Hello,

We make radio gear and steering parts for 1/10 scale electric cars, and we want our own low-built digital steering servo, about 20,000 a year. Our customers race on dusty carpet and asphalt, not in the wet.

It runs on 6 V from the receiver. We will print 1.06 N m stalled and 0.16 s for 60 degrees on the box, so it has to reach both. It steers 60 degrees each way on pulses of 900 to 2,100 microseconds. On a 20 mm horn the stall torque is a link pull of 53 N, and people push horns on with about 100 N of thumb. Wheels jam against kerbs, and ten seconds of that mustn't burn anything. Free play at the horn should stay under 1 degree.

It must fit existing cars:
- four 4.5 mm grommet holes on 49 x 10 mm, with the shaft on the centreline, 13.4 mm in from the nearer pair;
- an opening of 41.5 x 21.5 mm in a 2 mm plate, entered with the lead attached;
- at most 25 mm below the mounting face and 40 mm high over the shaft;
- our horns, with a 23-tooth, 5.9 mm spline and an M3 screw;
- receiver pins 0.64 mm square at 2.54 mm, supply in the middle.

Please stay under 55 g, and don't disturb the receiver that shares the supply. Dealers should be able to change stripped gears with a small screwdriver. Our line is bench assembly, with no room for adhesives that have to cure.

The factory cost should be about 25 euros. We are a small precision firm with machining, gear cutting, moulding and electronics assembly. Our regular suppliers cover castings, pressings, sheet metal, sintered and moulded metal, rubber, springs, heat treatment, plating, motors and bearings.

Regards,
Product manager, steering components

# The design

The two figures on the box set the drive. Sixty degrees in 0.16 s is 375 degrees a second, and 1.06 N m on a 20 mm horn is 53 N. The chassis sets the rest. A body of 41 x 21 mm leaves 0.25 mm a side in the opening, and the holes put the shaft 9.4 mm from the body's end.

The price chooses the motor. A coreless one answers faster but costs far more, and a brushless one needs six power transistors instead of four. I take an iron-cored brushed motor, 15.4 mm across and 14 long, wound to 2.4 ohm and 3.5 mN m/A. With bridge and lead the circuit has 2.53 ohm. Running free on 0.33 A it turns at (6 - 0.33 x 2.53) / 0.0035 = 1,476 rad/s, or 14,100 rpm. The start from rest takes an estimated 0.011 s of the 0.16, so the output has to run at 60 / 0.149 = 403 degrees a second, and that asks for a ratio of 210 at most. Stalled the motor draws 6 / 2.53 = 2.4 A and gives about 7.7 mN m after brush friction. With 9% more turns of the same wire it would be as strong, but would turn only 13,000 rpm. At 207:1 that is 0.159 s on the run and 0.169 s from rest, which is too slow.

**Folding 207:1 into 41 mm**

Three equal stages would need 5.9:1 each. The end wall limits the output wheel to 16 mm, a pitch radius of 7.8, so its pinion would be 2.6 mm across at the pitch line, on a 2 mm pin. No metal is left for teeth. With 2.44:1 at the end instead, the other two need 9.2:1, and 92 teeth of module 0.3 are 27.6 mm across in a body 21 mm wide. Four stages work: 10:53, 12:48 and 12:48 in module 0.3, then 16:39 in module 0.4, which is 206.7:1. A 13:42 last stage on the same 11 mm centres would be 17.2 mm across and reach about 0.25 mm into the end wall.

Laid out in a line, the centres add up to 11 + 9 + 9 + 9.45 = 38.45 mm before half a wheel is added at one end and half the motor at the other. So the train folds back. The first and third gears share one pin, and the second turns on another, almost over the motor. Laying the motor down saves nothing, since it is 15.4 mm across and only 14 long, and it would need a crown gear. It stands upright under a deck with its pinion up.

The second pin now lies 0.45 mm from the motor's axis, where the motor's pinion is. A cap on the deck covers that pinion, carries the pin and is open toward the first wheel. The second wheel is a bell that hangs over the cap with 0.3 mm round it.

The height adds up from below: floor, foam pad, board and a 0.5 mm gap reach 3.2 mm, the motor 17.2, the deck 18.4, the gears 27.5 and the crown 31.8. The spline ends at 35.2.

**What the last mesh does to its neighbours**

At 1.06 N m the output teeth carry 1,060 / 7.8 = 136 N over 2.8 mm of face, about 350 MPa at the root, so these gears are steel. The first mesh carries 7.7 / 1.5 = 5 N, and brass is enough for its wheel; it also cuts fast. The second wheel is tempered 42CrMo4. The third wheel and the three pinions on the pins are case-hardened 16MnCr5. All are turned and hobbed, and wheels are pressed on ground shanks.

The output gear combines wheel, stop lug, spline, bearing seat and potentiometer slot. At 20,000 a year I mould it in 420 stainless, then hob the teeth, harden it and grind the seats. That saves milling lug, slot and spline on every piece.

The tooth force along its line of action is 145 N. With the link pulling at the very end of the spline, the lower bearing sees 145 x 5.8 / 6.9 + 53 x 6 / 6.9 = 168 N. Plain bushes would bear that, but at a friction of 0.15 on a 3 mm radius, with 76 N on the upper one at the same time, they would eat 0.11 N m. The drive has no such margin. Two 6 x 10 x 3 ball bearings, rated 218 N static, take it. The lower one sits inside the wheel on a hollow post of the deck, and the potentiometer's shaft comes up through that post. The potentiometer therefore reads the output itself, and a press fit that slips in a crash loses no steering position.

The lug meets two stops in the top case at 90 degrees each way, before the 220 degree track ends. It bears there with 1,060 / 6.1 = 174 N on 1.6 x 2 mm, around 54 MPa.

**Centres that a mould can't hold**

The case is glass-filled PA6, moulded in three sections. Its pieces weigh about 13 g together; the same walls in aluminium would weigh twice that and take the servo to about 60 g. But our moulds hold 0.1 mm, and a centre that is 0.1 short takes 0.1 x 2 x tan 20° = 0.07 mm of backlash, where the last two meshes have 0.02. So bearing seats, pin sockets, pilots and thrust faces get 0.15 mm of stock and are milled after moulding. Everything else stays as moulded, most walls with half a degree of draft. The tabs' undersides lie at 22.2 mm, on the top case's parting line.

The motor's nose sits in a milled pilot, and two M1.6 screws hold it, so nothing has to cure. A flat on its shaft drives the steel pinion, whose press is only 0.01 mm. I estimate that pushing it on still takes 260 to 380 N, so the shaft's far end stands on an anvil pin meanwhile.

**Board, lead and closing up**

The board lies flat under the motor, whose tags are soldered straight into it. A foam pad presses it against four legs of the middle case. Three thin wires with a keyed plug join the potentiometer. The lead leaves through a rubber bush low in the shaft end, squeezed between the two lower sections. Outside, it ends 6 mm above the servo's underside, so that the servo can be tilted into the plate lead first.

For assembly the first gear slides sideways under the cap, and its pin makes it captive. A fixture holds the pin while the case is turned over, and motor and potentiometer go in from below. The second gear, output gear, third gear and upper bearing drop on from above. Grease and the top case follow, then board, bush and bottom case, and four 2 x 25 screws from below clamp all three sections. For service the same four screws free the top case. Three gears lift out, and the first slides out once its pin is drawn. That pin slides in the deck as it does in the top case, so fingers can draw it; a push fit would need pliers.

**Against the brief**

- Torque: 7.7 mN m x 206.7 x 0.68 = 1.08 N m, with a cautious efficiency for tired grease. That is 2% in hand, to be tested.
- Speed: to be tested. At 14,100 x 6 / 206.7 = 409 degrees a second, 60 degrees take 0.147 s, and with the start from rest 0.147 + 0.011 = 0.158 s. The 0.002 s in hand rests on estimates, so the first motors wound this way must be timed from rest.
- Travel: met by the mechanism, which turns 90 degrees each way between its stops. Keeping it to 60 is up to the controller's program.
- Link pull: met at the bearings, 168 N against 218. Fresh grease may raise the stall to 1.3 N m and the load to about 205 N. The plastic post under the lower bearing is to be tested.
- Thumb load: to be tested. The 100 N passes through the balls of the lower bearing, at nearly half its static rating.
- Ten-second jam: to be tested. The rotor warms by about 8.6 K a second (13.5 W into 3.5 g of metal), or 86 K in ten seconds. The controller's program, still to be written, therefore cuts the drive to a quarter after 2 s. That leaves 0.8 W, and the ten seconds then warm the rotor by about 17 + 4 = 21 K. There is no fuse.
- Free play: missed. The teeth alone give 0.26 degrees, and pins and bearings bring it to 0.5 or 0.6 at nominal sizes. With every bore and seat in the middle of its tolerance I estimate 1.1. The long pin's 0.01 mm of slide in the deck adds about 0.04 to either figure. Tighter meshes would bind at the other end of the tolerance, so the fits must close instead: pinion bores honed to a narrower band, and closer bearing seats. How close has to be worked out for the loosest servo, and the honing costs time.
- Size: met, 35.2 mm high where 40 is allowed, and 22.2 below the mounting face where 25 is.
- Mass: met, 46.5 g against 55.
- Holes, shaft position, spline, horn screw and receiver plug: met. Four 4.5 mm holes lie on 49 x 10 mm, and the shaft is 24.5 - 11.1 = 13.4 mm in from the nearer pair. The spline has 23 teeth, 5.9 mm across at its foot, and an M3 thread. The plug takes 0.64 mm pins at 2.54 mm, with the red supply wire in the middle.
- Opening: the body fits. Tilting it in with the lead needs an estimated 41.4 mm of the 41.5, to be tried in a plate.
- Pulses and interference: to be tested. The motor has a ring varistor against sparks.
- Dust: to be tested. Stepped seams, a shielded bearing and the bush keep it out; the servo isn't watertight.
- Gear change: partly met. A screwdriver opens the case, three gears lift out, and the first follows once its pin is drawn by hand. But the motor's pinion is pressed on a soldered motor. A question to the buyer: may the motor's pinion, steel on a brass wheel, stay a factory repair?
- No curing adhesive: met. The motor's screws are ordered with a dry nylon patch as their thread lock. Label and pad are self-adhesive.
- Cost: not costed. A costing against the 25 euros is due before release. The cored motor, the moulded case, the brass wheel and the one-piece output gear keep the cost down.

Among the gears, the first two wheels have the least in hand, about a tenth: I estimate 470 MPa on the brass flanks against 520 allowed, and 1,070 on the second wheel's against 1,200.

I have yet to put the closer fits into the model that follows. They hold up its release, and so do the costing and the buyer's answer about the motor's pinion.

design.py (build123d, millimetres) builds the pieces and their assembly, and ends with product, the parts list, where each made piece names the folder of its shop programs. Its other words: bodies: what moves as one, the first standing still; joins: how the copies of a body hold; joints: a tree, each at 0 in the pose drawn; stops: copies that meet at the end of a range; couples: gears, screws, belts and cables; cables: drawn only; order: each copy with the way it comes from, and how far; show: about six seconds of the product at work; yearly: how many are made in a year; spec: the ratings, loads, sizes and flows of such a product; drives: what moves each axis; tools: tool points with their payload; tolerances: datums, sizes and fits that matter, by piece. Part 1 of 2:

FILE: design.py
"""Semi-low-profile digital RC steering servo: 6 V, 1.06 N m, 0.16 s for 60 degrees, four metal spur stages of 207:1."""

from math import acos, cos, pi, radians, sin, tan

from build123d import *


UP, DOWN = 1, -1
CUT = Mode.SUBTRACT
CENTRE = [(0, 0)]
ON_FLOOR = (Align.CENTER, Align.CENTER, Align.MIN)

# ---- Case, outside. The three sections share one origin, under the middle of the body.
LENGTH, WIDTH, HEIGHT, CORNER_R = 41, 21, 31.8, 1.3
DRAFT = 0.5
LOWER_SEAM, UPPER_SEAM, SEAM_BREAK = 6.3, 16.3, 0.15
FOOT_BEVEL, FOOT_HEIGHT, FOOT_R = 0.6, 2, 0.8
SHOULDER_Z, SHOULDER_R, CROWN_R = 29.4, 0.3, 0.2
STEP_Z, STEP_SIZE = 30.1, (36.8, 19.8, 1.1)
CROWN_SIZE = (35.4, 18.8, 1)
RECESS_X, RECESS_SIZE, RECESS_DEPTH = 9.1, (14.2, 16, 0.3), 0.4
LABEL_SIZE, LABEL_T = (13.9, 15.7, 0.5), 0.2
# Standard servo mounting: four 4.5 holes for grommets, on 49 x 10.
TAB_Z, TAB_T, TAB_SIZE = 22.2, 2.6, (55, 18, 1)
MOUNT_PITCH, MOUNT_D = (49, 10), 4.5
TAB_NOTCH_R, TAB_NOTCH_DEPTH, TAB_NOTCH_BLEND = 3.1, 1.1, 0.8
TAB_EDGE_R, TAB_ROOT_R = 0.2, 0.4

# ---- Case, inside
FLOOR_T, DECK_T, DECK_Z, CEILING_Z = 1.2, 1.2, 18.4, 30.2
UNDER_DECK = DECK_Z - DECK_T
GEAR_ROOM, GEAR_ROOF, HAUNCH_Z = (39, 18.6, 0.5), (33.8, 16.8, 0.5), 28
LOWER_ROOM, DECK_ROOM, DECK_HAUNCH = (38.2, 18.2, 0.4), (36.8, 16.4, 0.4), (14.1, 15.2)
LIP_SIZE, LIP_H, LIP_LEAD, TRAY = (39.4, 19.4, 0.6), 0.8, 0.3, (37.6, 17.6)
FIT_PLAY = 0.1  # a side, wherever a face that stays as moulded locates a part
MILL_STOCK = 0.15  # gear centres and heights must hold 0.02 and the mould holds 0.1, so seats, pilots, sockets and thrust faces are milled after it
RIB_T, LEAD_IN, INSIDE_R = 1.1, 0.3, 0.4
SCREW_X, SCREW_Y = 17.7, 7.7
SCREW_AT = [(i * SCREW_X, j * SCREW_Y) for i in (-1, 1) for j in (-1, 1)]
SCREW_D, SCREW_L, SCREW_THREAD, SCREW_PITCH, SCREW_HEAD_D, SCREW_HEAD_H = 2, 25, 9, 0.6, 3, 0.6
SCREW_CLEAR_D, SCREW_PILOT_D, SCREW_PILOT_END, COUNTERBORE_D, COUNTERBORE_DEPTH = 2.4, 1.7, 28.5, 3.2, 1  # cored holes at their wide end
POST_R, TOP_POST_R, LEDGE_R, LEDGE_GAP = 2, 1.8, 3, 0.2

# ---- Gear train: module, pinion teeth, wheel teeth, profile shift (plus on the pinion, minus on the wheel), backlash (off the wheel)
STAGE_1 = (0.3, 10, 53, 0.4, 0.06)
STAGE_2 = (0.3, 12, 48, 0.4, 0.04)
STAGE_3 = (0.3, 12, 48, 0.4, 0.02)
STAGE_4 = (0.4, 16, 39, 0.5, 0.02)
PRESSURE_ANGLE = 20


def centres(stage):
    return stage[0] * (stage[1] + stage[2]) / 2


def ratio(stage):
    return stage[2] / stage[1]


def pinion_of(stage):
    return stage[0], stage[1], stage[3], 0


def wheel_of(stage):
    return stage[0], stage[2], -stage[3], stage[4]


def tip_d(gear):
    module, count, shift, _ = gear
    return module * (count + 2 + 2 * shift)


OUTPUT_X = -11.1
PIN_A_X = OUTPUT_X + centres(STAGE_4)
PIN_B_X = PIN_A_X + centres(STAGE_3)
MOTOR_X = PIN_A_X + centres(STAGE_1)

PIN_D, PIN_A_L, PIN_A_Z, PIN_B_L, PIN_B_Z, PIN_CHAMFER = 2, 16, 14.3, 8, 21.5, 0.2
PIN_END_PLAY, PIN_SLIDE, PIN_BOSS_D, PIN_A_BOSS_D = 0.2, 0.01, 4.6, 3.2
# Pins are h4, never over size. The bores are gauged after the quench, and keep their play when the pressed wheel closes them.
PIN_PLAY, GEAR_BORE_BAND = 0.02, 0.02
GEAR_BORE = PIN_D + PIN_PLAY
EDGE_BREAK, SHANK_FILLET, BORE_LEAD, THRUST, TOOTH_LEAD = 0.1, 0.2, 0.25, 0.15, 0.15
# Gears ride on a film of grease and float 0.15 in all between milled faces; with that, their tolerances and their rocking, 0.1 of each gap is left
FILM, END_FLOAT, FACE_GAP, FIXED_GAP = 0.05, 0.15, 0.5, 0.4  # the last is from a gear to a part that doesn't float
THRUST_PAD_D, THRUST_PAD_Z = 4, DECK_Z + 0.1
# Each wheel's face width and bore, and the heights that follow from them
WHEEL_1_FACE, WHEEL_1_BORE = 1.1, 3
WHEEL_2_FACE, WHEEL_2_BORE = 1.2, 3
WHEEL_3_FACE, WHEEL_3_BORE, WHEEL_3_Z = 2, 5, 25.3
# Each wheel is pressed on its pinion's ground shank, H6 on h5, and the loosest pair holds its stall torque.
# The second is less tight, since its long seat closes the thin shank most
PRESS, WHEEL_2_PRESS = 0.025, 0.02
SHANK_1_D, SHANK_2_D, SHANK_3_D = WHEEL_1_BORE + PRESS, WHEEL_2_BORE + WHEEL_2_PRESS, WHEEL_3_BORE + PRESS
WHEEL_1_Z = THRUST_PAD_Z + FILM + THRUST
WHEEL_2_Z = WHEEL_1_Z + WHEEL_1_FACE + FACE_GAP
BELL_D, BELL_BORE, BELL_H, BELL_ROOF = 9.8, 7.8, WHEEL_3_Z - FACE_GAP - WHEEL_2_Z, 1.6
PINION_2_Z = WHEEL_2_Z + BELL_H - BELL_ROOF - THRUST
PINION_3_Z = WHEEL_2_Z + WHEEL_2_FACE + FACE_GAP
MOTOR_PINION_FACE, PINION_1_FACE = 1.6, PINION_3_Z - FILM - WHEEL_1_Z - WHEEL_1_FACE
PINION_2_FACE, PINION_3_FACE = 2.7, WHEEL_3_Z - PINION_3_Z
# The cap over the motor pinion carries pin B, and is open toward the first wheel
CAP_D, CAP_FLAT, CAP_TOP, CAP_ROOF_D = 7.2, 0.5, PINION_2_Z - END_FLOAT / 2, 4.5
CAP_ROOM_D, CAP_ROOM_Z = 4.6, 20.35
# Pin sockets: x, diameter, mouth, floor; each mouth is a thrust face. Both pins slide in the top case. In the deck the short one is a push fit,
# and the long one slides, so that fingers can draw it to free the first gear
DECK_SOCKETS = [(PIN_A_X, PIN_D + PIN_SLIDE, THRUST_PAD_Z, PIN_A_Z), (PIN_B_X, PIN_D, CAP_TOP, PIN_B_Z)]
TOP_SOCKETS = [(PIN_A_X, PIN_D + PIN_SLIDE, WHEEL_3_Z + WHEEL_3_FACE + THRUST + END_FLOAT - 2 * FILM, PIN_A_Z + PIN_A_L + PIN_END_PLAY),
               (PIN_B_X, PIN_D + PIN_SLIDE, WHEEL_2_Z + BELL_H + PINION_2_FACE + END_FLOAT / 2, PIN_B_Z + PIN_B_L + PIN_END_PLAY)]

# ---- Output gear. Its end is the 23-tooth servo spline, 5.9 across, tapped for an M3 horn screw.
SPLINE_TEETH, SPLINE_D, SPLINE_ROOT_D, SPLINE_LAND, SPLINE_CHAMFER = 23, 5.9, 5.3, 0.12, 0.4
SPLINE_Z, SPLINE_TOP, SHAFT_HOLE_D = 31, 35.2, 6.4
HORN_THREAD, HORN_PITCH, HORN_THREAD_L, HORN_DRILL_L = 3, 0.5, 5, 6  # the thread's crests are 2.5 across
OUTPUT_FACE, HUB_D = 4, 6.6
OUTPUT_Z = WHEEL_3_Z - FACE_GAP - OUTPUT_FACE
# The lug bears flat on a stop with 174 N at the rated stall torque, over 1.6 x 2
LUG_W, LUG_R, LUG_H, STOP_Y, STOP_L, STOP_T, STOP_RIB_T = 2, 7, 2.4, 5.3, 6, 1.7, 1.3
TRAVEL, COMMANDED = 90, 60
BEARING_BORE, BEARING_D, BEARING_W = 6, 10, 3
UPPER_BEARING_Z = WHEEL_3_Z + WHEEL_3_FACE + FIXED_GAP
RING_T, RING_RELIEF, BEARING_BOSS_D, FLANGE_RELIEF_D = 0.55, 0.2, 12.4, 8.4
# The lower bearing is pressed into the output gear. The upper one overhangs the third wheel and goes on after it, so it is a push fit on its journal.
# The standing rings are push fits, line to line, in the cases
JOURNAL_PLAY, SEAT_PRESS = 0.002, 0.01
JOURNAL_D, BEARING_SEAT_D = BEARING_BORE - JOURNAL_PLAY, BEARING_D - SEAT_PRESS
SEAT_MOUTH, SEAT_FLOOR = UPPER_BEARING_Z + FIT_PLAY, UPPER_BEARING_Z + BEARING_W + END_FLOAT
PEDESTAL_D, PEDESTAL_FLAT, POST_BORE, POST_TOP = 7.2, 2.6, 3.5, OUTPUT_Z + BEARING_W - FIT_PLAY
GUSSET_PITCH, GUSSET_H, GUSSET_INSET = 3.4, OUTPUT_Z - FIXED_GAP - DECK_Z, 0.6

# ---- Motor
MOTOR_D, MOTOR_L, MOTOR_SHAFT_D, MOTOR_PLAY, MOTOR_END_PLAY, MOTOR_RIB_Z = 15.4, 14, 1.5, 0.03, 0.1, 11
MOTOR_NOSE, MOTOR_TAIL, MOTOR_TAG, MOTOR_TAG_Y = (5, 1.1), (4, 0.8), (1.1, 0.3, 1.6), 5.5
MOTOR_TAIL_Z = -MOTOR_L - MOTOR_TAIL[1]
MOTOR_ROOM_D, MOTOR_END_T, ARMATURE, COMMUTATOR = 11.4, 1.8, (11, 7), (3.4, 2.6)
# The nose in its milled pilot sets the first mesh. Two M1.6 screws hold and clock the motor, and a peg in its face lets it in one way round only
PILOT_PLAY, PILOT_LEAD = 0.02, 0.2
MOTOR_SCREW_D, MOTOR_SCREW_L, MOTOR_SCREW_HEAD, MOTOR_SCREW_PITCH = 1.6, 3, (3.2, 1.3), 0.35
MOTOR_HOLE_R, MOTOR_HOLE_DEPTH, MOTOR_CLEAR_D, MOTOR_PEG = 5.5, 2.5, 1.8, (1.3, 0.8)
# A flat on the shaft drives the steel pinion, so its press is light and spares its thin rim
MOTOR_PINION_Z, MOTOR_PRESS, MOTOR_FLAT_X = THRUST_PAD_Z, 0.01, 0.6
MOTOR_PINION_BORE = MOTOR_SHAFT_D - MOTOR_PRESS

# ---- Potentiometer
POT_SIDE, POT_H, POT_TOP, POT_BUSH, POT_SEAT_D, POT_RIB_Z = 11, 4.5, 15, (5, 1.3), 7.4, 13.2
POT_SHAFT_D, POT_FLATS, POT_FLATS_L, POT_SHAFT_TOP, POT_SLIT = 3, 2, 3.5, 26.8, (0.6, 4)
POT_PLAY, POT_END_PLAY = 0.03, 0.1
POT_EAR_X, POT_EAR_D, POT_EAR_T, POT_EAR_HOLE = 7.6, 4, 1, 2.2
POT_SCREW_L, POT_SCREW_HEAD, POT_TRACK_D, POT_WIPER_D = 6, (3.5, 1.3), 9, 8.4
POT_TAG, POT_TAG_PITCH, POT_TAG_Y = (0.8, 0.3, 1.6), 2, -4.3
POT_Z, POT_COLLAR_Z = POT_TOP - POT_H, POT_TOP + 2 * FIT_PLAY
# Pilots of potentiometer and motor in the deck's underside: x, diameter, mouth, floor
PILOTS = [(OUTPUT_X, POT_BUSH[0] + PILOT_PLAY, POT_COLLAR_Z, POT_COLLAR_Z + POT_BUSH[1]), (MOTOR_X, MOTOR_NOSE[0] + PILOT_PLAY, UNDER_DECK, MOTOR_PINION_Z)]
# Its wires end in a JST SH plug, three ways at 1.0, whose socket lies on the board with its mouth toward +X
POT_SOCKET_AT, POT_SOCKET, POT_SOCKET_MOUTH, POT_PLUG_PITCH = (-4.4, -4.8), (4.25, 5, 2.9), 2.575, 1
POT_PLUG_NOSE, POT_PLUG_GRIP, POT_PLUG_KEY, POT_PLUG_PIN, POT_PLUG_Z, POT_PLUG_PRESS = (3, 4, 1.8), (2, 5, 2.6), 0.3, 0.3, 1.5, 0.04

# ---- Board, pad and bush
BOARD_SIZE, BOARD_T, BOARD_NOTCH_R = (34.8, 16.6), 0.8, 2.3
# The pad presses the board on four legs of the middle case, which keep it clear of the motor; tongues on two of them locate it
MOTOR_GAP, LEGS, LEG_T, LEG_TONGUE_Y, BOARD_SLOT = 0.5, [(-12, 6), (14, 7)], 1.3, 7.4, (1.2, 1.1)  # legs: x and inner y
BOARD_TOP = UNDER_DECK - MOTOR_L - MOTOR_GAP
BOARD_Z = BOARD_TOP - BOARD_T
BOARD_MOTOR_HOLE, MOTOR_TAG_HOLE, LEAD_HOLE, PAD_PITCH, LEAD_PADS_X = 4.6, 1.4, 0.8, 2, -14
PAD_SIZE, PAD_T, PAD_X = (26, 8, 1), 1, 2
# The bush lies in the bottom case and ends 6 above the floor, so that the servo tilts into a chassis opening of 41.5
BUSH_NOTCH, BUSH_SQUEEZE, BUSH_FLANGES, BUSH_FLANGE_T = (6.6, 4), 0.25, ((8.2, 3.4), (8.2, 5.2)), 0.9  # flanges: outside, inside
BUSH_Z, BUSH_NECK = LOWER_SEAM - BUSH_NOTCH[1] / 2, [size + 2 * BUSH_SQUEEZE for size in BUSH_NOTCH]
BUSH_TAIL, BUSH_TAIL_L = ((6.6, 3.2), (6.1, 2.8)), 2
BUSH_NECK_L = (LENGTH - TRAY[0]) / 2

# ---- Lead and plug: three sockets at 2.54 pitch for the 0.64 square pins of a receiver.
WIRE_D, WIRE_PITCH, WIRE_GRIP, POT_WIRE_D = 1.4, 1.45, 0.1, 0.6
BUSH_SLOT = (2 * WIRE_PITCH + WIRE_D - WIRE_GRIP, WIRE_D - WIRE_GRIP)
PLUG_AT, PLUG_TURN = (33, 14.5, 0), 1
PLUG_L, PLUG_W, PLUG_H, PLUG_PITCH, PLUG_CAVITY, PLUG_NOSE, PLUG_PIN_HOLE = 13.6, 7.8, 2.6, 2.54, 1.8, 0.8, 0.9
TONGUE_X, TONGUE_L, TONGUE_W, NIB_L, NIB_H, WINDOW_L, WINDOW_DEPTH = 3.6, 3.9, 1.5, 1.2, 0.45, 1.6, 0.7
KEY_L, KEY_W, KEY_T, KEY_RAMP, PLUG_CORNER_R = 9.4, 0.8, 0.8, 0.6, 0.4
CONTACT_SIDE, CONTACT_T = 1.72, 0.2
CONTACT_GRIP, CONTACT_CRIMP = (0.8, 1.6), (3, 2.4)  # start and length


def level(z, way=UP):
    return Plane((0, 0, z), (1, 0, 0), (0, 0, way))


def plate(z, size, way=UP, x=0, grow=0):
    """A rounded rectangle (length, width, corner radius) at height z, larger all round by grow."""
    with BuildSketch(level(z, way)) as sketch:
        with Locations((x, 0)):
            RectangleRounded(size[0] + 2 * grow, size[1] + 2 * grow, max(size[2] + grow, 0.2))
    return sketch.sketch


def discs(z, d, points, way=UP):
    with BuildSketch(level(z, way)) as sketch:
        with Locations(*[(x, way * y) for x, y in points]):
            Circle(d / 2)
    return sketch.sketch


def strip(z, xs, ys, way=DOWN):
    """The root of a rib, between two x and two y."""
    with BuildSketch(level(z, way)) as sketch:
        with Locations((sum(xs) / 2, way * sum(ys) / 2)):
            Rectangle(abs(xs[1] - xs[0]), abs(ys[1] - ys[0]))
    return sketch.sketch


def cornered(z, size, post_r, way=UP):
    """A rectangle with its corners cut round the four case screws."""
    reach = 3
    with BuildSketch(level(z, way)) as sketch:
        Rectangle(*size[:2])
        with GridLocations(2 * (SCREW_X + reach), 2 * (SCREW_Y + reach), 2, 2):
            RectangleRounded(2 * (post_r + reach), 2 * (post_r + reach), post_r, mode=CUT)
        fillet([v for v in sketch.vertices() if abs(v.X) > size[0] / 2 - 0.01 or abs(v.Y) > size[1] / 2 - 0.01], INSIDE_R + 0.1)
    return sketch.sketch


def leaning(face, height, angle=DRAFT):
    prism = Solid.extrude(face, face.normal_at() * height)
    return prism.draft(prism.faces() - prism.faces().filter_by(Plane.XY), Plane(face), angle)


def drafted(sketch, height, angle=DRAFT, mode=Mode.ADD):
    """Extrudes a sketch, and leans its walls in by the draft angle."""
    add([leaning(face, height, angle) for face in sketch.faces()], mode=mode)


def lead_in(z, d, points, way, size=LEAD_IN):
    """Chamfers the mouth of holes of diameter d that start at z and run along way."""
    drafted(discs(z, d + 2 * size, points, way), size + 0.1, 45, CUT)


def outer_edges(part, z):
    """The outer rim of a part's largest flat face at height z."""
    faces = [f for f in part.faces().filter_by(Plane.XY) if abs(f.center().Z - z) < 0.01]
    return max(faces, key=lambda f: f.bounding_box().diagonal).outer_wire().edges()


def turned(outline):
    """Revolves an outline of (radius, z) about Z."""
    with BuildSketch(Plane.XZ) as sketch:
        Polygon(*outline, align=None)
    return revolve(sketch.sketch, Axis.Z)


def polar(r, angle):
    return r * cos(angle), r * sin(angle)


def teeth(gear):
    """The outline of an involute spur gear with rounded roots, with a tooth on +X."""
    module, count, shift, thinning = gear
    angle = radians(PRESSURE_ANGLE)
    base, tip = module * count / 2 * cos(angle), tip_d(gear) / 2
    root = tip - 2.25 * module
    half = (pi / 2 + 2 * shift * tan(angle) - thinning / module) / count + tan(angle) - angle
    start = max(root + 0.25 * module, base)
    radii = [start + (tip - start) * (k / 4) ** 1.5 for k in range(5)]
    flank = [(r, half - tan(acos(min(base / r, 1))) + acos(min(base / r, 1))) for r in radii]
    foot, land, step = flank[0][1], flank[-1][1], 2 * pi / count
    with BuildLine() as tooth:
        for side in (-1, 1):
            for part in (flank[:3], flank[2:]):
                ThreePointArc(*[polar(r, side * a) for r, a in part])
        ThreePointArc(polar(tip, -land), (tip, 0), polar(tip, land))
        ThreePointArc(polar(start, foot), polar(root, step / 2), polar(start, step - foot))
    return Face(Wire([edge.rotate(Axis.Z, k * 360 / count) for k in range(count) for edge in tooth.edges()]))


def in_mesh(count):
    """The turn that brings a gap between two teeth to -X."""
    return 180 + 180 / count


# ---------------------------------------------------------------- case

BODY = (LENGTH, WIDTH, CORNER_R)
OUTPUT_AT, PIN_A_AT, MOTOR_AT = ([(x, 0)] for x in (OUTPUT_X, PIN_A_X, MOTOR_X))
POT_SCREW_AT = [(OUTPUT_X + POT_EAR_X, 0)]
MOTOR_SCREW_AT = [(MOTOR_X, k * MOTOR_HOLE_R) for k in (-1, 1)]


def gear_room():
    """The hollow of the top case above the deck; it draws in under the shoulder."""
    with BuildPart() as room:
        drafted(cornered(DECK_Z, GEAR_ROOM, TOP_POST_R), CEILING_Z - DECK_Z)
        loft([plate(DECK_Z, GEAR_ROOM, grow=0.3), plate(HAUNCH_Z, GEAR_ROOM), plate(CEILING_Z, GEAR_ROOF)], ruled=True, mode=Mode.INTERSECT)
        fillet(outer_edges(room, CEILING_Z), INSIDE_R)
    return room.part


def stop_boxes():
    """The root of both stops: a rib along the lug's force, boxed to the side wall and cut back round the third wheel."""
    span = GEAR_ROOM[1] + 0.4
    with BuildSketch(level(CEILING_Z, DOWN)) as sketch:
        with Locations((OUTPUT_X + (LUG_W + STOP_L) / 2, 0)):
            Rectangle(STOP_L, span)
            Rectangle(STOP_L - 2 * STOP_RIB_T, span, mode=CUT)
            Rectangle(STOP_L, 2 * (STOP_Y + STOP_T))
            Rectangle(STOP_L, 2 * STOP_Y, mode=CUT)
        with Locations((PIN_A_X, 0)):
            Circle(tip_d(wheel_of(STAGE_3)) / 2 + FIXED_GAP, mode=CUT)
    return sketch.sketch


def mounting_tabs():
    """Both tabs as one plate, with a soft upper edge."""
    with BuildPart() as tabs:
        with BuildSketch(level(TAB_Z)) as outline:
            RectangleRounded(*TAB_SIZE)
            with GridLocations(TAB_SIZE[0] + 2 * (TAB_NOTCH_R - TAB_NOTCH_DEPTH), 0, 2, 1):
                Circle(TAB_NOTCH_R, mode=CUT)
            fillet(outline.vertices().filter_by_position(Axis.Y, -TAB_NOTCH_R, TAB_NOTCH_R), TAB_NOTCH_BLEND)
        extrude(amount=TAB_T)
        fillet(outer_edges(tabs, TAB_Z + TAB_T), TAB_EDGE_R)
        extrude(discs(TAB_Z, MOUNT_D, [(i * MOUNT_PITCH[0] / 2, j * MOUNT_PITCH[1] / 2) for i in (-1, 1) for j in (-1, 1)]), TAB_T, mode=CUT)
    return tabs.part


def make_top_case():
    room, tabs = gear_room(), mounting_tabs()
    with BuildPart() as case:
        # Walls, drafted both ways from the underside of the tabs, then shoulder and crown
        drafted(plate(TAB_Z, BODY, DOWN), TAB_Z - UPPER_SEAM)
        drafted(plate(TAB_Z, BODY), SHOULDER_Z - TAB_Z)
        loft([case.faces().sort_by(Axis.Z)[-1], plate(STEP_Z, STEP_SIZE).face(), plate(HEIGHT, CROWN_SIZE).face()], ruled=True)
        fillet(case.edges().filter_by_position(Axis.Z, SHOULDER_Z - 0.01, SHOULDER_Z + 0.01), SHOULDER_R)
        fillet(outer_edges(case, HEIGHT), CROWN_R)
        chamfer(outer_edges(case, UPPER_SEAM), SEAM_BREAK)
        extrude(plate(HEIGHT, RECESS_SIZE, DOWN, RECESS_X), RECESS_DEPTH, mode=CUT)
        # Mounting tabs, blended into the end walls
        add(tabs)
        with BuildSketch(Plane.XZ):
            wall_x = LENGTH / 2 - TAB_T * tan(radians(DRAFT))
            with Locations((0, TAB_Z + TAB_T)):
                Rectangle(2 * (wall_x + TAB_ROOT_R), TAB_ROOT_R, align=(Align.CENTER, Align.MIN))
            with Locations(*[(k * (wall_x + TAB_ROOT_R), TAB_Z + TAB_T + TAB_ROOT_R) for k in (-1, 1)]):
                Circle(TAB_ROOT_R, mode=CUT)
        extrude(amount=TAB_SIZE[1] / 2 - 2 * TAB_EDGE_R, both=True)
        # Rebate for the deck, and the room for the gears between four screw posts
        drafted(plate(UPPER_SEAM, GEAR_ROOM, grow=FIT_PLAY / 2), DECK_Z - UPPER_SEAM, mode=CUT)
        add(room, mode=CUT)
        drafted(discs(DECK_Z, SCREW_PILOT_D, SCREW_AT), SCREW_PILOT_END - DECK_Z, mode=CUT)
        lead_in(DECK_Z, SCREW_PILOT_D, SCREW_AT, UP)
        # Bosses for the bearing and both pins, tied by a rib
        drafted(discs(CEILING_Z, BEARING_BOSS_D, OUTPUT_AT, DOWN), CEILING_Z - SEAT_MOUTH, 2 * DRAFT)
        drafted(strip(CEILING_Z, (OUTPUT_X, PIN_B_X), (-RIB_T / 2, RIB_T / 2)), CEILING_Z - SEAT_MOUTH - LEAD_IN, 2 * DRAFT)
        for x, d, mouth, floor in TOP_SOCKETS:
            drafted(discs(CEILING_Z, PIN_BOSS_D, [(x, 0)], DOWN), CEILING_Z - mouth, 2 * DRAFT)
            extrude(discs(mouth, d, [(x, 0)]), floor - mouth, mode=CUT)
            lead_in(mouth, d, [(x, 0)], UP)
        # Two stops for the output gear's lug
        drafted(stop_boxes(), CEILING_Z - OUTPUT_Z - OUTPUT_FACE - FIXED_GAP)
        # The shaft's opening, and under it the bearing's seat, relieved over the inner ring
        for d, top in ((BEARING_D, SEAT_FLOOR), (FLANGE_RELIEF_D, SEAT_FLOOR + RING_RELIEF), (SHAFT_HOLE_D, HEIGHT)):
            extrude(discs(SEAT_MOUTH, d, OUTPUT_AT), top - SEAT_MOUTH, mode=CUT)
        lead_in(SEAT_MOUTH, BEARING_D, OUTPUT_AT, UP)
    return case.part


def motor_room():
    """The hollow of the middle case; it draws in under the raised deck."""
    with BuildPart() as room:
        drafted(cornered(LOWER_SEAM, LOWER_ROOM, POST_R), UNDER_DECK - LOWER_SEAM)
        sections = [plate(LOWER_SEAM, LOWER_ROOM, grow=0.3), plate(DECK_HAUNCH[0], LOWER_ROOM), plate(DECK_HAUNCH[1], DECK_ROOM), plate(UNDER_DECK, DECK_ROOM, grow=-0.05)]
        loft(sections, ruled=True, mode=Mode.INTERSECT)
        fillet(outer_edges(room, UNDER_DECK), INSIDE_R)
    return room.part


def flatted(z, d, x, flat):
    """A circle about x that is cut off by a flat, toward +X or -X by the flat's sign."""
    with BuildSketch(level(z)) as sketch:
        with Locations((x, 0)):
            Circle(d / 2)
        with Locations((x + flat + (d if flat > 0 else -d) / 2, 0)):
            Rectangle(d, d, mode=CUT)
    return sketch.sketch


def bearing_post(d):
    return flatted(OUTPUT_Z, d, OUTPUT_X, PEDESTAL_FLAT - 0.05)


def cap_foot():
    return flatted(DECK_Z, CAP_D, PIN_B_X, -CAP_FLAT)


def cap_room():
    """The motor pinion's room, through the deck and up to the cap's roof."""
    return leaning(discs(UNDER_DECK, CAP_ROOM_D, MOTOR_AT).face(), CAP_ROOM_Z - UNDER_DECK)


def bush_notch(z, way, inset=0):
    half = BUSH_NOTCH[0] / 2 - inset
    return strip(z, (-LENGTH / 2 - 1, -TRAY[0] / 2 + 0.2), (-half, half), way)


def make_middle_case():
    room, pinion_room = motor_room(), cap_room()
    with BuildPart() as case:
        drafted(plate(LOWER_SEAM, BODY), UPPER_SEAM - LOWER_SEAM)
        chamfer(outer_edges(case, UPPER_SEAM), SEAM_BREAK)
        # The deck stands up into the top case and locates it
        drafted(plate(UPPER_SEAM, GEAR_ROOM, grow=-FIT_PLAY / 2), DECK_Z - UPPER_SEAM)
        chamfer(outer_edges(case, DECK_Z), LIP_LEAD)
        add(room, mode=CUT)
        # Rebate for the bottom case's lip, left out where the rim presses on the bush; screw holes
        extrude(plate(LOWER_SEAM, LIP_SIZE) - bush_notch(LOWER_SEAM, UP, 2 * FIT_PLAY), LIP_H, mode=CUT)
        drafted(discs(LOWER_SEAM, SCREW_CLEAR_D, SCREW_AT), DECK_Z - LOWER_SEAM, mode=CUT)
        # Motor pocket: a cross wall and three ribs lead the can in; the peg and the holes of its screws
        grip, side_wall, rib_h = MOTOR_D / 2 + FIT_PLAY, LOWER_ROOM[1] / 2 + 0.1, UNDER_DECK - MOTOR_RIB_Z
        drafted(strip(UNDER_DECK, (MOTOR_X - grip - RIB_T, MOTOR_X - grip), (-side_wall, side_wall)), rib_h)
        drafted(strip(UNDER_DECK, (MOTOR_X + grip, LOWER_ROOM[0] / 2 + 0.1), (-RIB_T / 2, RIB_T / 2)), rib_h)
        for side in (-1, 1):
            drafted(strip(UNDER_DECK, (MOTOR_X - RIB_T / 2, MOTOR_X + RIB_T / 2), (side * grip, side * side_wall)), rib_h)
        drafted(discs(UNDER_DECK, MOTOR_PEG[0], [(MOTOR_X + MOTOR_HOLE_R, 0)], DOWN), MOTOR_PEG[1])
        extrude(discs(UNDER_DECK, MOTOR_CLEAR_D, MOTOR_SCREW_AT), DECK_T, mode=CUT)
        # Legs for the board: ribs of the side walls that reach on down inside the bottom case, the first pair with tongues
        leg_y = TRAY[1] / 2 - FIT_PLAY
        for side in (-1, 1):
            for x, inner in LEGS:
                drafted(strip(UNDER_DECK, (x - LEG_T / 2, x + LEG_T / 2), (side * inner, side * side_wall)), UNDER_DECK - LOWER_SEAM - LIP_H - LEAD_IN)
                drafted(strip(UNDER_DECK, (x - LEG_T / 2, x + LEG_T / 2), (side * inner, side * leg_y)), UNDER_DECK - BOARD_TOP)
            drafted(strip(UNDER_DECK, (LEGS[0][0] - LEG_T / 2, LEGS[0][0] + LEG_T / 2), (side * LEG_TONGUE_Y, side * leg_y)), UNDER_DECK - BOARD_Z)
        # Potentiometer pocket: two ribs, a collar that stays clear of the body's face, and the boss that its ear is screwed to
        ear_z, cheek = POT_Z + POT_EAR_T, POT_SIDE / 2 + 2 * FIT_PLAY
        for side in (-1, 1):
            drafted(strip(UNDER_DECK, (OUTPUT_X - POT_SIDE / 4, MOTOR_X - grip - RIB_T / 2), (side * cheek, side * (cheek + RIB_T))), UNDER_DECK - POT_RIB_Z)
        drafted(discs(UNDER_DECK, POT_SEAT_D, OUTPUT_AT, DOWN), UNDER_DECK - POT_COLLAR_Z, 2 * DRAFT)
        drafted(discs(UNDER_DECK, POT_EAR_D, POT_SCREW_AT, DOWN), UNDER_DECK - ear_z)
        drafted(discs(UNDER_DECK, PIN_A_BOSS_D, PIN_A_AT, DOWN), UNDER_DECK - ear_z - LEAD_IN)
        drafted(discs(ear_z, SCREW_PILOT_D, POT_SCREW_AT), UNDER_DECK - ear_z, mode=CUT)
        lead_in(ear_z, SCREW_PILOT_D, POT_SCREW_AT, UP)
        # Hollow post for the lower bearing, flatted where the first wheel passes; gussets lead its side load to the walls
        drafted(flatted(DECK_Z, PEDESTAL_D, OUTPUT_X, PEDESTAL_FLAT), OUTPUT_Z - DECK_Z)
        extrude(bearing_post(BEARING_BORE), POST_TOP - OUTPUT_Z)
        chamfer(outer_edges(case, POST_TOP), LEAD_IN)
        end_x, side_y = (size / 2 - GUSSET_INSET for size in GEAR_ROOM[:2])
        drafted(strip(DECK_Z, (-end_x, OUTPUT_X), (-RIB_T / 2, RIB_T / 2), UP), GUSSET_H)
        for x in (OUTPUT_X - GUSSET_PITCH / 2, OUTPUT_X + GUSSET_PITCH / 2):
            drafted(strip(DECK_Z, (x - RIB_T / 2, x + RIB_T / 2), (-side_y, side_y), UP), GUSSET_H)
        drafted(discs(POT_COLLAR_Z, POST_BORE, OUTPUT_AT), POST_TOP - POT_COLLAR_Z, mode=CUT)
        # Cap over the motor pinion, the first gear's thrust pad, both pilots and the sockets of both pins
        drafted(cap_foot(), CAP_TOP - DECK_Z)
        drafted(discs(CAP_ROOM_Z, CAP_ROOF_D, MOTOR_AT), CAP_TOP - CAP_ROOM_Z)
        add(pinion_room, mode=CUT)
        extrude(discs(DECK_Z, THRUST_PAD_D, PIN_A_AT), THRUST_PAD_Z - DECK_Z)
        for x, d, mouth, floor in PILOTS:
            extrude(discs(mouth, d, [(x, 0)]), floor - mouth, mode=CUT)
            lead_in(mouth, d, [(x, 0)], UP, PILOT_LEAD)
        for x, d, mouth, floor in DECK_SOCKETS:
            extrude(discs(mouth, d, [(x, 0)], DOWN), mouth - floor, mode=CUT)
            lead_in(mouth, d, [(x, 0)], DOWN, PIN_CHAMFER)
    return case.part


def make_bottom_case():
    with BuildPart() as case:
        drafted(plate(LOWER_SEAM, BODY, DOWN), LOWER_SEAM - FOOT_HEIGHT)
        foot = plate(0, (LENGTH - 2 * FOOT_BEVEL, WIDTH - 2 * FOOT_BEVEL, FOOT_R), DOWN)
        loft([case.faces().sort_by(Axis.Z)[0], foot.face()], ruled=True)
        chamfer(outer_edges(case, LOWER_SEAM), SEAM_BREAK)
        # Lip, and the notch for the bush with its lead-in
        rim, ledge_z = LOWER_SEAM + LIP_H, BOARD_Z - LEDGE_GAP
        extrude(plate(LOWER_SEAM, LIP_SIZE, grow=-FIT_PLAY), LIP_H)
        chamfer(outer_edges(case, rim), SEAM_BREAK)
        drafted(bush_notch(LOWER_SEAM, DOWN), BUSH_NOTCH[1], mode=CUT)
        loft([bush_notch(LOWER_SEAM, UP), bush_notch(rim, UP, -LEAD_IN)], ruled=True, mode=CUT)
        # Tray: the screw posts widen at the floor into ledges, which catch the board if a knock flattens its pad
        drafted(cornered(rim, TRAY, POST_R, DOWN), rim - ledge_z, mode=CUT)
        extrude(cornered(ledge_z, [v - 0.2 for v in TRAY], LEDGE_R, DOWN), ledge_z - FLOOR_T, mode=CUT)
        fillet(outer_edges(case, FLOOR_T), INSIDE_R)
        drafted(discs(rim, SCREW_CLEAR_D, SCREW_AT, DOWN), rim, mode=CUT)
        extrude(discs(0, COUNTERBORE_D, SCREW_AT), COUNTERBORE_DEPTH, mode=CUT)
    return case.part


def make_label():
    with BuildPart() as label:
        extrude(plate(0, LABEL_SIZE), LABEL_T)
    return label.part


# ---------------------------------------------------------------- gears


def flat_wheel(gear, bore, face):
    with BuildPart() as wheel:
        extrude(teeth(gear), face, dir=(0, 0, 1))
        Hole(bore / 2)
        chamfer([e for e in wheel.edges().filter_by(GeomType.CIRCLE) if abs(e.radius - bore / 2) < 0.01], BORE_LEAD)
    return wheel.part


def tooth_leads(gear, z):
    """Chamfers the ends of the teeth at z, where they slide into mesh."""
    tip_r = tip_d(gear) / 2
    with BuildSketch(Plane.XZ) as section:
        Polygon((tip_r - TOOTH_LEAD - 1, z + 1), (tip_r + 1, z + 1), (tip_r + 1, z - TOOTH_LEAD - 1), align=None)
    revolve(section.sketch, Axis.Z, mode=CUT)


def shanked_pinion(gear, face, shank_d, seat_l):
    """A pinion on a shank that is pressed into its wheel. The shank's end, at z = 0, is the thrust face."""
    shank_l, shank_r, bore_r, tip_r = seat_l + THRUST, shank_d / 2, GEAR_BORE / 2, tip_d(gear) / 2 + 0.1
    with BuildPart() as pinion:
        with BuildSketch(Plane.XZ) as section:
            Polygon((bore_r + EDGE_BREAK, 0), (shank_r - THRUST, 0), (shank_r, THRUST), (shank_r, shank_l), (tip_r, shank_l), (tip_r, shank_l + face),
                    (bore_r + EDGE_BREAK, shank_l + face), (bore_r, shank_l + face - EDGE_BREAK), (bore_r, EDGE_BREAK), align=None)
            fillet(section.vertices().sort_by_distance((shank_r, shank_l, 0))[0], SHANK_FILLET)
        revolve(axis=Axis.Z)
        extrude(teeth(gear), shank_l + face, dir=(0, 0, 1), mode=Mode.INTERSECT)
        tooth_leads(gear, shank_l + face)
    return pinion.part


def make_motor_pinion():
    with BuildPart() as pinion:
        extrude(teeth(pinion_of(STAGE_1)), MOTOR_PINION_FACE, dir=(0, 0, 1))
        tooth_leads(pinion_of(STAGE_1), MOTOR_PINION_FACE)
        extrude(flatted(0, MOTOR_PINION_BORE, 0, MOTOR_FLAT_X), MOTOR_PINION_FACE, mode=CUT)
        for z, way in ((0, UP), (MOTOR_PINION_FACE, DOWN)):
            lead_in(z, MOTOR_PINION_BORE, CENTRE, way, EDGE_BREAK)
    return pinion.part


def make_first_wheel():
    return flat_wheel(wheel_of(STAGE_1), WHEEL_1_BORE, WHEEL_1_FACE)


def make_first_pinion():
    return shanked_pinion(pinion_of(STAGE_2), PINION_1_FACE, SHANK_1_D, WHEEL_1_FACE)


def make_second_wheel():
    """A bell that reaches down over the cap of the deck."""
    with BuildPart() as wheel:
        extrude(teeth(wheel_of(STAGE_2)), WHEEL_2_FACE, dir=(0, 0, 1))
        Cylinder(BELL_D / 2, BELL_H, align=ON_FLOOR)
        Cylinder(BELL_BORE / 2, BELL_H - BELL_ROOF, align=ON_FLOOR, mode=CUT)
        Hole(WHEEL_2_BORE / 2)

        def circle(d, z):
            return [e for e in wheel.edges().filter_by(GeomType.CIRCLE) if abs(e.radius - d / 2) + abs(e.arc_center.Z - z) < 0.01]

        fillet(circle(BELL_D, WHEEL_2_FACE) + circle(BELL_BORE, BELL_H - BELL_ROOF), SHANK_FILLET)
        chamfer(circle(BELL_D, BELL_H) + circle(BELL_BORE, 0) + circle(WHEEL_2_BORE, BELL_H), BORE_LEAD)
    return wheel.part


def make_second_pinion():
    return shanked_pinion(pinion_of(STAGE_3), PINION_2_FACE, SHANK_2_D, BELL_ROOF)


def make_third_wheel():
    return flat_wheel(wheel_of(STAGE_3), WHEEL_3_BORE, WHEEL_3_FACE)


def make_third_pinion():
    return shanked_pinion(pinion_of(STAGE_4), PINION_3_FACE, SHANK_3_D, WHEEL_3_FACE)


def serrations(z):
    step, land = 2 * pi / SPLINE_TEETH, SPLINE_LAND / SPLINE_D
    corners = [(SPLINE_D, -land), (SPLINE_D, land), (SPLINE_ROOT_D, step / 2 - land), (SPLINE_ROOT_D, step / 2 + land)]
    with BuildSketch(level(z)) as sketch:
        Polygon(*[polar(d / 2, k * step + a) for k in range(SPLINE_TEETH) for d, a in corners], align=None)
    return sketch.sketch


def two_flats(z, play=0, grow=0):
    """The section of the potentiometer's shaft end, and with play at its round sides that of its slot; larger all round by grow."""
    with BuildSketch(level(z)) as sketch:
        Circle(POT_SHAFT_D / 2 + play + grow)
        Rectangle(2 * POT_SHAFT_D, POT_FLATS + 2 * grow, mode=Mode.INTERSECT)
    return sketch.sketch


def make_output_gear():
    journal_z, spline_z, top = UPPER_BEARING_Z - OUTPUT_Z, SPLINE_Z - OUTPUT_Z, SPLINE_TOP - OUTPUT_Z
    slot_z, journal_top = BEARING_W + RING_RELIEF, journal_z + BEARING_W
    with BuildPart() as gear:
        # Spline with its chamfered end; its teeth run out in the journal's lead-in, so that the mould draws off them
        drafted(serrations(journal_top), top - journal_top)
        with BuildSketch(Plane.XZ):
            Polygon((SPLINE_D / 2 - SPLINE_CHAMFER, top), (SPLINE_D / 2 + 1, top), (SPLINE_D / 2 + 1, top - SPLINE_CHAMFER - 1), align=None)
        revolve(axis=Axis.Z, mode=CUT)
        # Wheel, hub, journal and stop lug
        extrude(teeth(wheel_of(STAGE_4)), OUTPUT_FACE, dir=(0, 0, 1))
        journal_r = JOURNAL_D / 2
        turned([(0, OUTPUT_FACE), (HUB_D / 2 + LEAD_IN, OUTPUT_FACE), (HUB_D / 2, OUTPUT_FACE + FIXED_GAP / 2), (HUB_D / 2, journal_z),
                (journal_r, journal_z), (journal_r, journal_top), (journal_r - RING_RELIEF, spline_z), (0, spline_z)])
        with BuildSketch(level(OUTPUT_FACE)):
            Circle(LUG_R)
            Rectangle(2 * LUG_R, LUG_W, align=(Align.MAX, Align.CENTER), mode=Mode.INTERSECT)
        extrude(amount=LUG_H)
        # Seat of the lower bearing, and the slot for the potentiometer with a lead-in that closes its split end
        extrude(discs(0, BEARING_SEAT_D, CENTRE), BEARING_W, mode=CUT)
        lead_in(0, BEARING_SEAT_D, CENTRE, UP)
        extrude(discs(0, FLANGE_RELIEF_D, CENTRE), slot_z, mode=CUT)
        extrude(two_flats(slot_z, FIT_PLAY), POT_SHAFT_TOP + FIXED_GAP - OUTPUT_Z - slot_z, mode=CUT)
        loft([two_flats(slot_z, FIT_PLAY, LEAD_IN), two_flats(slot_z + 2 * LEAD_IN, FIT_PLAY)], ruled=True, mode=CUT)
        # Thread for the horn screw
        extrude(discs(top, HORN_THREAD, CENTRE, DOWN), HORN_THREAD_L, mode=CUT)
        extrude(discs(top, HORN_THREAD - HORN_PITCH, CENTRE, DOWN), HORN_DRILL_L, mode=CUT)
    return gear.part


# ---------------------------------------------------------------- board, pad, bush


def board_holes():
    """The plated holes of the lead and the motor: (x, y, d) from pin 1 on."""
    return {"lead": [(LEAD_PADS_X, k * PAD_PITCH, LEAD_HOLE) for k in (1, 0, -1)],
            "motor": [(MOTOR_X, k * MOTOR_TAG_Y, MOTOR_TAG_HOLE) for k in (1, -1)]}


def board_outline():
    """Cut round the screws, with a slot in each long edge for the tongue of a leg."""
    outline = cornered(0, BOARD_SIZE, BOARD_NOTCH_R)
    with BuildSketch() as sketch:
        add(outline)
        with Locations(*[(LEGS[0][0], k * BOARD_SIZE[1] / 2) for k in (-1, 1)]):
            RectangleRounded(BOARD_SLOT[0], 2 * BOARD_SLOT[1], INSIDE_R + 0.1, mode=CUT)
    return sketch.sketch


def make_circuit_board():
    with BuildPart() as board:
        extrude(board_outline(), BOARD_T)
        for x, y, d in [(MOTOR_X, 0, BOARD_MOTOR_HOLE), *sum(board_holes().values(), [])]:
            with Locations((x, y, BOARD_T)):
                Hole(d / 2)
    return board.part


def make_board_pad():
    """Foam, drawn free; the board squeezes it by a third."""
    with BuildPart() as pad:
        extrude(plate(0, PAD_SIZE), PAD_T)
    return pad.part


def make_cable_bush():
    """Drawn free, along X, with the case's outer face at x = 0. Closing the case squeezes the neck's wall by a fifth, on to the lead."""
    with BuildPart() as bush:
        for x, size, thickness in ((-BUSH_FLANGE_T, BUSH_FLANGES[0], BUSH_FLANGE_T), (0, BUSH_NECK, BUSH_NECK_L), (BUSH_NECK_L, BUSH_FLANGES[1], BUSH_FLANGE_T)):
            with BuildSketch(Plane.YZ.offset(x)):
                RectangleRounded(*size, 0.5)
            extrude(amount=thickness)
        for x, size in zip((-BUSH_FLANGE_T, -BUSH_FLANGE_T - BUSH_TAIL_L), BUSH_TAIL):
            with BuildSketch(Plane.YZ.offset(x)):
                RectangleRounded(*size, 1)
        loft()
        with BuildSketch(Plane.YZ):
            SlotOverall(*BUSH_SLOT)
        extrude(amount=2 * BUSH_TAIL_L, both=True, mode=CUT)
    return bush.part


# ---------------------------------------------------------------- bought parts


def make_bearing_inner_ring():
    a, b, width = BEARING_BORE / 2, BEARING_BORE / 2 + RING_T, BEARING_W
    with BuildPart() as ring:
        turned([(a + EDGE_BREAK, 0), (b, 0), (b, width), (a + EDGE_BREAK, width), (a, width - EDGE_BREAK), (a, EDGE_BREAK)])
    return ring.part


def make_bearing_outer_ring():
    """With balls and shields, which lie a little below the ring's faces."""
    a, b, c, e, width = BEARING_BORE / 2 + RING_T + 0.04, BEARING_D / 2 - RING_T, BEARING_D / 2, EDGE_BREAK, BEARING_W
    with BuildPart() as ring:
        turned([(a, RING_RELIEF), (b, RING_RELIEF), (b, 0), (c - e, 0), (c, e), (c, width - e), (c - e, width), (b, width), (b, width - RING_RELIEF), (a, width - RING_RELIEF)])
    return ring.part


def gear_pin(length):
    with BuildPart() as pin:
        Cylinder(PIN_D / 2, length, align=ON_FLOOR)
        chamfer(pin.edges().filter_by(GeomType.CIRCLE), PIN_CHAMFER)
    return pin.part


def make_long_gear_pin():
    return gear_pin(PIN_A_L)


def make_short_gear_pin():
    return gear_pin(PIN_B_L)


def make_motor_can():
    """Can, magnets and plastic end cap, whose tail is open to the shaft. The front face is z = 0, and the shaft points to +Z."""
    with BuildPart() as can:
        extrude(discs(0, MOTOR_D, CENTRE, DOWN), MOTOR_L)
        fillet(can.edges().sort_by(Axis.Z)[-1], 0.5)
        extrude(discs(0, MOTOR_NOSE[0], CENTRE), MOTOR_NOSE[1])
        chamfer(outer_edges(can, MOTOR_NOSE[1]), PILOT_LEAD)
        extrude(discs(-MOTOR_L, MOTOR_TAIL[0], CENTRE, DOWN), MOTOR_TAIL[1])
        with Locations(*[(0, k * MOTOR_TAG_Y, -MOTOR_L - MOTOR_TAG[2]) for k in (-1, 1)]):
            Box(*MOTOR_TAG, align=ON_FLOOR)
        extrude(discs(-MOTOR_END_T, MOTOR_ROOM_D, CENTRE, DOWN), MOTOR_L - 2 * MOTOR_END_T, mode=CUT)
        extrude(discs(MOTOR_TAIL_Z, MOTOR_SHAFT_D + 2 * MOTOR_PLAY, CENTRE), MOTOR_NOSE[1] - MOTOR_TAIL_Z, mode=CUT)
        # Two tapped holes, and a plain one on +X for the peg
        extrude(discs(0, MOTOR_SCREW_D, [(0, -MOTOR_HOLE_R), (0, MOTOR_HOLE_R), (MOTOR_HOLE_R, 0)], DOWN), MOTOR_HOLE_DEPTH, mode=CUT)
    return can.part


def make_motor_rotor():
    """Shaft with its flat, commutator and three-pole armature."""
    foot, end = -MOTOR_L + MOTOR_END_T + MOTOR_END_PLAY, MOTOR_TAIL_Z + MOTOR_END_PLAY
    with BuildPart() as rotor:
        extrude(discs(end, MOTOR_SHAFT_D, CENTRE), MOTOR_PINION_Z - UNDER_DECK + MOTOR_PINION_FACE - end)
        chamfer(rotor.edges().sort_by(Axis.Z)[-1], PIN_CHAMFER)
        extrude(strip(MOTOR_PINION_Z - UNDER_DECK, (MOTOR_FLAT_X, MOTOR_SHAFT_D), (-MOTOR_SHAFT_D, MOTOR_SHAFT_D), UP), MOTOR_PINION_FACE, mode=CUT)
        extrude(discs(foot, COMMUTATOR[0], CENTRE), MOTOR_L - 2 * (MOTOR_END_T + MOTOR_END_PLAY))
        with BuildSketch(level(foot + COMMUTATOR[1])):
            Circle(ARMATURE[0] / 2)
            with PolarLocations(ARMATURE[0] / 2, 3):
                Rectangle(ARMATURE[0] / 2, 1.2, mode=CUT)
        extrude(amount=ARMATURE[1])
    return rotor.part


def make_potentiometer_body():
    """The underside is z = 0; the ear points to +X."""
    with BuildPart() as body:
        extrude(plate(0, (POT_SIDE, POT_SIDE, 0.8)), POT_H)
        extrude(discs(POT_H, POT_BUSH[0], CENTRE), POT_BUSH[1])
        with BuildSketch():
            with Locations((POT_EAR_X / 2, 0)):
                SlotCenterToCenter(POT_EAR_X, POT_EAR_D)
            with Locations((POT_EAR_X, 0)):
                Circle(POT_EAR_HOLE / 2, mode=CUT)
        extrude(amount=POT_EAR_T)
        with Locations(*[(k * POT_TAG_PITCH, POT_TAG_Y, -POT_TAG[2]) for k in (-1, 0, 1)]):
            Box(*POT_TAG, align=ON_FLOOR)
        extrude(discs(POT_EAR_T, POT_TRACK_D, CENTRE), POT_H - 2 * POT_EAR_T, mode=CUT)
        extrude(discs(POT_EAR_T, POT_SHAFT_D + 2 * POT_PLAY, CENTRE), POT_H + POT_BUSH[1], mode=CUT)
    return body.part


def make_potentiometer_shaft():
    """With the wiper's disc, in the body's coordinates. The split end is drawn as fitted: free it is 2.3 across, so it has no lost motion in its slot."""
    foot, top = POT_EAR_T + POT_END_PLAY, POT_SHAFT_TOP - POT_Z
    flats_z = top - POT_FLATS_L
    with BuildPart() as shaft:
        extrude(discs(foot, POT_WIPER_D, CENTRE), POT_H - 2 * foot)
        extrude(discs(foot, POT_SHAFT_D, CENTRE), flats_z - foot)
        extrude(two_flats(flats_z), top - flats_z)
        chamfer(outer_edges(shaft, top), LEAD_IN)
        extrude(strip(top, (-POT_SHAFT_D, POT_SHAFT_D), (-POT_SLIT[0] / 2, POT_SLIT[0] / 2)), POT_SLIT[1], mode=CUT)
    return shaft.part

def plug_nose(press=0):
    """The section of the potentiometer plug's nose, with a key under each edge, in the socket's mouth; the plug is wider by press."""
    width, height = POT_PLUG_NOSE[1] + press, POT_PLUG_NOSE[2]
    with BuildSketch(Plane((0, 0, POT_PLUG_Z), (0, -1, 0), (-1, 0, 0))) as sketch:
        Rectangle(width, height)
        with Locations(*[(k * (width - 2 * POT_PLUG_KEY) / 2, -height / 2) for k in (-1, 1)]):
            Rectangle(2 * POT_PLUG_KEY, 2 * POT_PLUG_KEY)
    return sketch.sketch


def make_potentiometer_socket():
    """The mouth is x = 0, and the board z = 0."""
    with BuildPart() as socket:
        Box(*POT_SOCKET, align=(Align.MAX, Align.CENTER, Align.MIN))
        extrude(plug_nose(), POT_PLUG_NOSE[0], mode=CUT)
        for k in (-1, 0, 1):
            with Locations((-POT_PLUG_NOSE[0], k * POT_PLUG_PITCH, POT_PLUG_Z)):
                Box(POT_PLUG_NOSE[0] / 2, POT_PLUG_PIN, POT_PLUG_PIN, align=(Align.MIN, Align.CENTER, Align.CENTER))
            with Locations((-POT_SOCKET[0], k * POT_PLUG_PITCH, 0)):
                Box(2 * POT_PLUG_PIN, POT_PLUG_PIN, POT_PLUG_PIN, align=(Align.MAX, Align.CENTER, Align.MIN))
    return socket.part


def make_potentiometer_plug():
    """With its contacts, in the socket's coordinates."""
    along = (Align.MIN, Align.CENTER, Align.CENTER)
    with BuildPart() as plug:
        extrude(plug_nose(POT_PLUG_PRESS), POT_PLUG_NOSE[0])
        with Locations((0, 0, POT_PLUG_Z)):
            Box(*POT_PLUG_GRIP, align=along)
        with Locations(*[(-POT_PLUG_NOSE[0], k * POT_PLUG_PITCH, POT_PLUG_Z) for k in (-1, 0, 1)]):
            Box(POT_PLUG_NOSE[0], POT_PLUG_PIN, POT_PLUG_PIN, align=along, mode=CUT)
    return plug.part


def pan_screw(d, length, head_d, head_h, point=SCREW_D / 2):
    """With a cross recess; the head bears at z = 0 and the shank points to -Z."""
    r = d / 2
    with BuildPart() as screw:
        turned([(0, -length), (0.6 * r, -length), (r, -length + point), (r, 0), (head_d / 2, 0), (head_d / 2, head_h), (0, head_h)])
        fillet(outer_edges(screw, head_h), head_h / 2)
        for angle in (0, 90):
            with BuildSketch(Plane.XZ.rotated((0, 0, angle))):
                Polygon((-r, head_h), (r, head_h), (r / 4, head_h - r), (-r / 4, head_h - r), align=None)
            extrude(amount=r / 5, both=True, mode=CUT)
    return screw.part


def make_case_screw():
    return pan_screw(SCREW_D, SCREW_L, SCREW_HEAD_D, SCREW_HEAD_H)


def make_potentiometer_screw():
    return pan_screw(SCREW_D, POT_SCREW_L, *POT_SCREW_HEAD)


def make_motor_screw():
    return pan_screw(MOTOR_SCREW_D, MOTOR_SCREW_L, *MOTOR_SCREW_HEAD, point=MOTOR_SCREW_PITCH / 2)


def make_plug_housing():
    """The wires enter at x = 0; the underside is z = 0."""
    along = (Align.MIN, Align.CENTER, Align.CENTER)
    hanging = (Align.MIN, Align.CENTER, Align.MAX)
    roof, tongue_end = (PLUG_H - PLUG_CAVITY) / 2, TONGUE_X + TONGUE_L
    ways = [k * PLUG_PITCH for k in (-1, 0, 1)]
    with BuildPart() as plug:
        Box(PLUG_L, PLUG_W, PLUG_H, align=(Align.MIN, Align.CENTER, Align.MIN))
        fillet(plug.edges().filter_by(Axis.Z).group_by(Axis.X)[-1], PLUG_CORNER_R)
        chamfer(plug.edges().group_by(Axis.Z)[0].filter_by_position(Axis.X, 1, PLUG_L), LEAD_IN)
        with Locations(*[(0, y, PLUG_H / 2) for y in ways]):
            Box(PLUG_L - PLUG_NOSE, PLUG_CAVITY, PLUG_CAVITY, align=along, mode=CUT)
            Box(PLUG_L, PLUG_PIN_HOLE, PLUG_PIN_HOLE, align=along, mode=CUT)
        with BuildSketch(Plane((PLUG_L, 0, PLUG_H / 2), (0, 1, 0), (-1, 0, 0))):
            with GridLocations(PLUG_PITCH, 0, 3, 1):
                Rectangle(PLUG_PIN_HOLE + 2 * LEAD_IN, PLUG_PIN_HOLE + 2 * LEAD_IN)
        extrude(amount=LEAD_IN, taper=45, mode=CUT)
        # Window over the contacts, and a latch tongue with its nib behind each
        with Locations((TONGUE_X, 0, PLUG_H)):
            Box(TONGUE_L, PLUG_W, roof, align=hanging, mode=CUT)
        with Locations((tongue_end, 0, PLUG_H)):
            Box(WINDOW_L, PLUG_W, WINDOW_DEPTH, align=hanging, mode=CUT)
        for y in ways:
            with BuildSketch(Plane.XZ.offset(-y)):
                Polygon((TONGUE_X, PLUG_H), (TONGUE_X, PLUG_H - roof), (tongue_end - NIB_L, PLUG_H - roof),
                        (tongue_end, PLUG_H - roof - NIB_H), (tongue_end, PLUG_H), align=None)
            extrude(amount=TONGUE_W / 2, both=True)
        # Key on the signal side, ramped at its nose
        with BuildSketch(level(PLUG_H - roof - KEY_T)):
            with Locations((TONGUE_X, PLUG_W / 2)):
                Polygon((0, 0), (KEY_L, 0), (KEY_L - KEY_RAMP, KEY_W), (0, KEY_W), align=None)
        extrude(amount=KEY_T)
    return plug.part


def make_socket_contact():
    """Along X in the housing's coordinates, about the wire's axis."""
    along = (Align.MIN, Align.CENTER, Align.CENTER)
    lying = (Align.MIN, Align.CENTER, Align.MIN)
    box_x = TONGUE_X + TONGUE_L + 0.05
    box_l = PLUG_L - PLUG_NOSE - 0.05 - box_x
    with BuildPart() as contact:
        with Locations((box_x, 0, 0)):
            Box(box_l, CONTACT_SIDE, CONTACT_SIDE, align=along)
            Box(box_l, CONTACT_SIDE - 2 * CONTACT_T, CONTACT_SIDE - 2 * CONTACT_T, align=along, mode=CUT)
        with Locations((CONTACT_GRIP[0], 0, -CONTACT_SIDE / 2)):
            Box(box_x - CONTACT_GRIP[0], WIRE_D, CONTACT_T - 0.05, align=lying)
            Box(CONTACT_GRIP[1], CONTACT_SIDE, CONTACT_SIDE, align=lying)
        with Locations((CONTACT_CRIMP[0], 0, -CONTACT_SIDE / 2)):
            Box(CONTACT_CRIMP[1], WIRE_D, WIRE_D - CONTACT_T, align=lying)
        with BuildSketch(Plane.YZ.offset(CONTACT_GRIP[0])):
            Circle(WIRE_D / 2)
        extrude(amount=CONTACT_GRIP[1], mode=CUT)
    return contact.part


# ---------------------------------------------------------------- wiring

PLUG_PLACE = Location(PLUG_AT, PLUG_TURN)
# The lead's middle wire, from the bush round the back of the body: x, y, z, heading
LEAD_RUN = [(-TRAY[0] / 2 + BUSH_FLANGE_T / 2, 0, BUSH_Z, 180), (-LENGTH / 2 - BUSH_FLANGE_T - BUSH_TAIL_L, 0, BUSH_Z, 180),
            (-29.2, 3.6, 4.2, 116), (-42, 29.5, 0.75, 116), (-35.5, 39.5, 0.75, 0), (-31, 38, 0.75, -38),
            (-3, 16, 0.75, -38), (6, 12.7, 0.75, 0), (19, 13.1, 1, 6)]
POT_SOCKET_PLACE = Location((POT_SOCKET_AT[0] + POT_SOCKET_MOUTH, POT_SOCKET_AT[1], BOARD_TOP))
# The potentiometer's middle wire lies in a loop of 35, long enough to plug it in with the board beside the case
POT_LOOP_Y, POT_LOOP_Z, POT_LOOP_R, POT_TURN_R = 3, 6.8, 3.2, 1.8
POT_PLUG_END = (POT_SOCKET_PLACE * Location((POT_PLUG_GRIP[0], 0, POT_PLUG_Z))).position
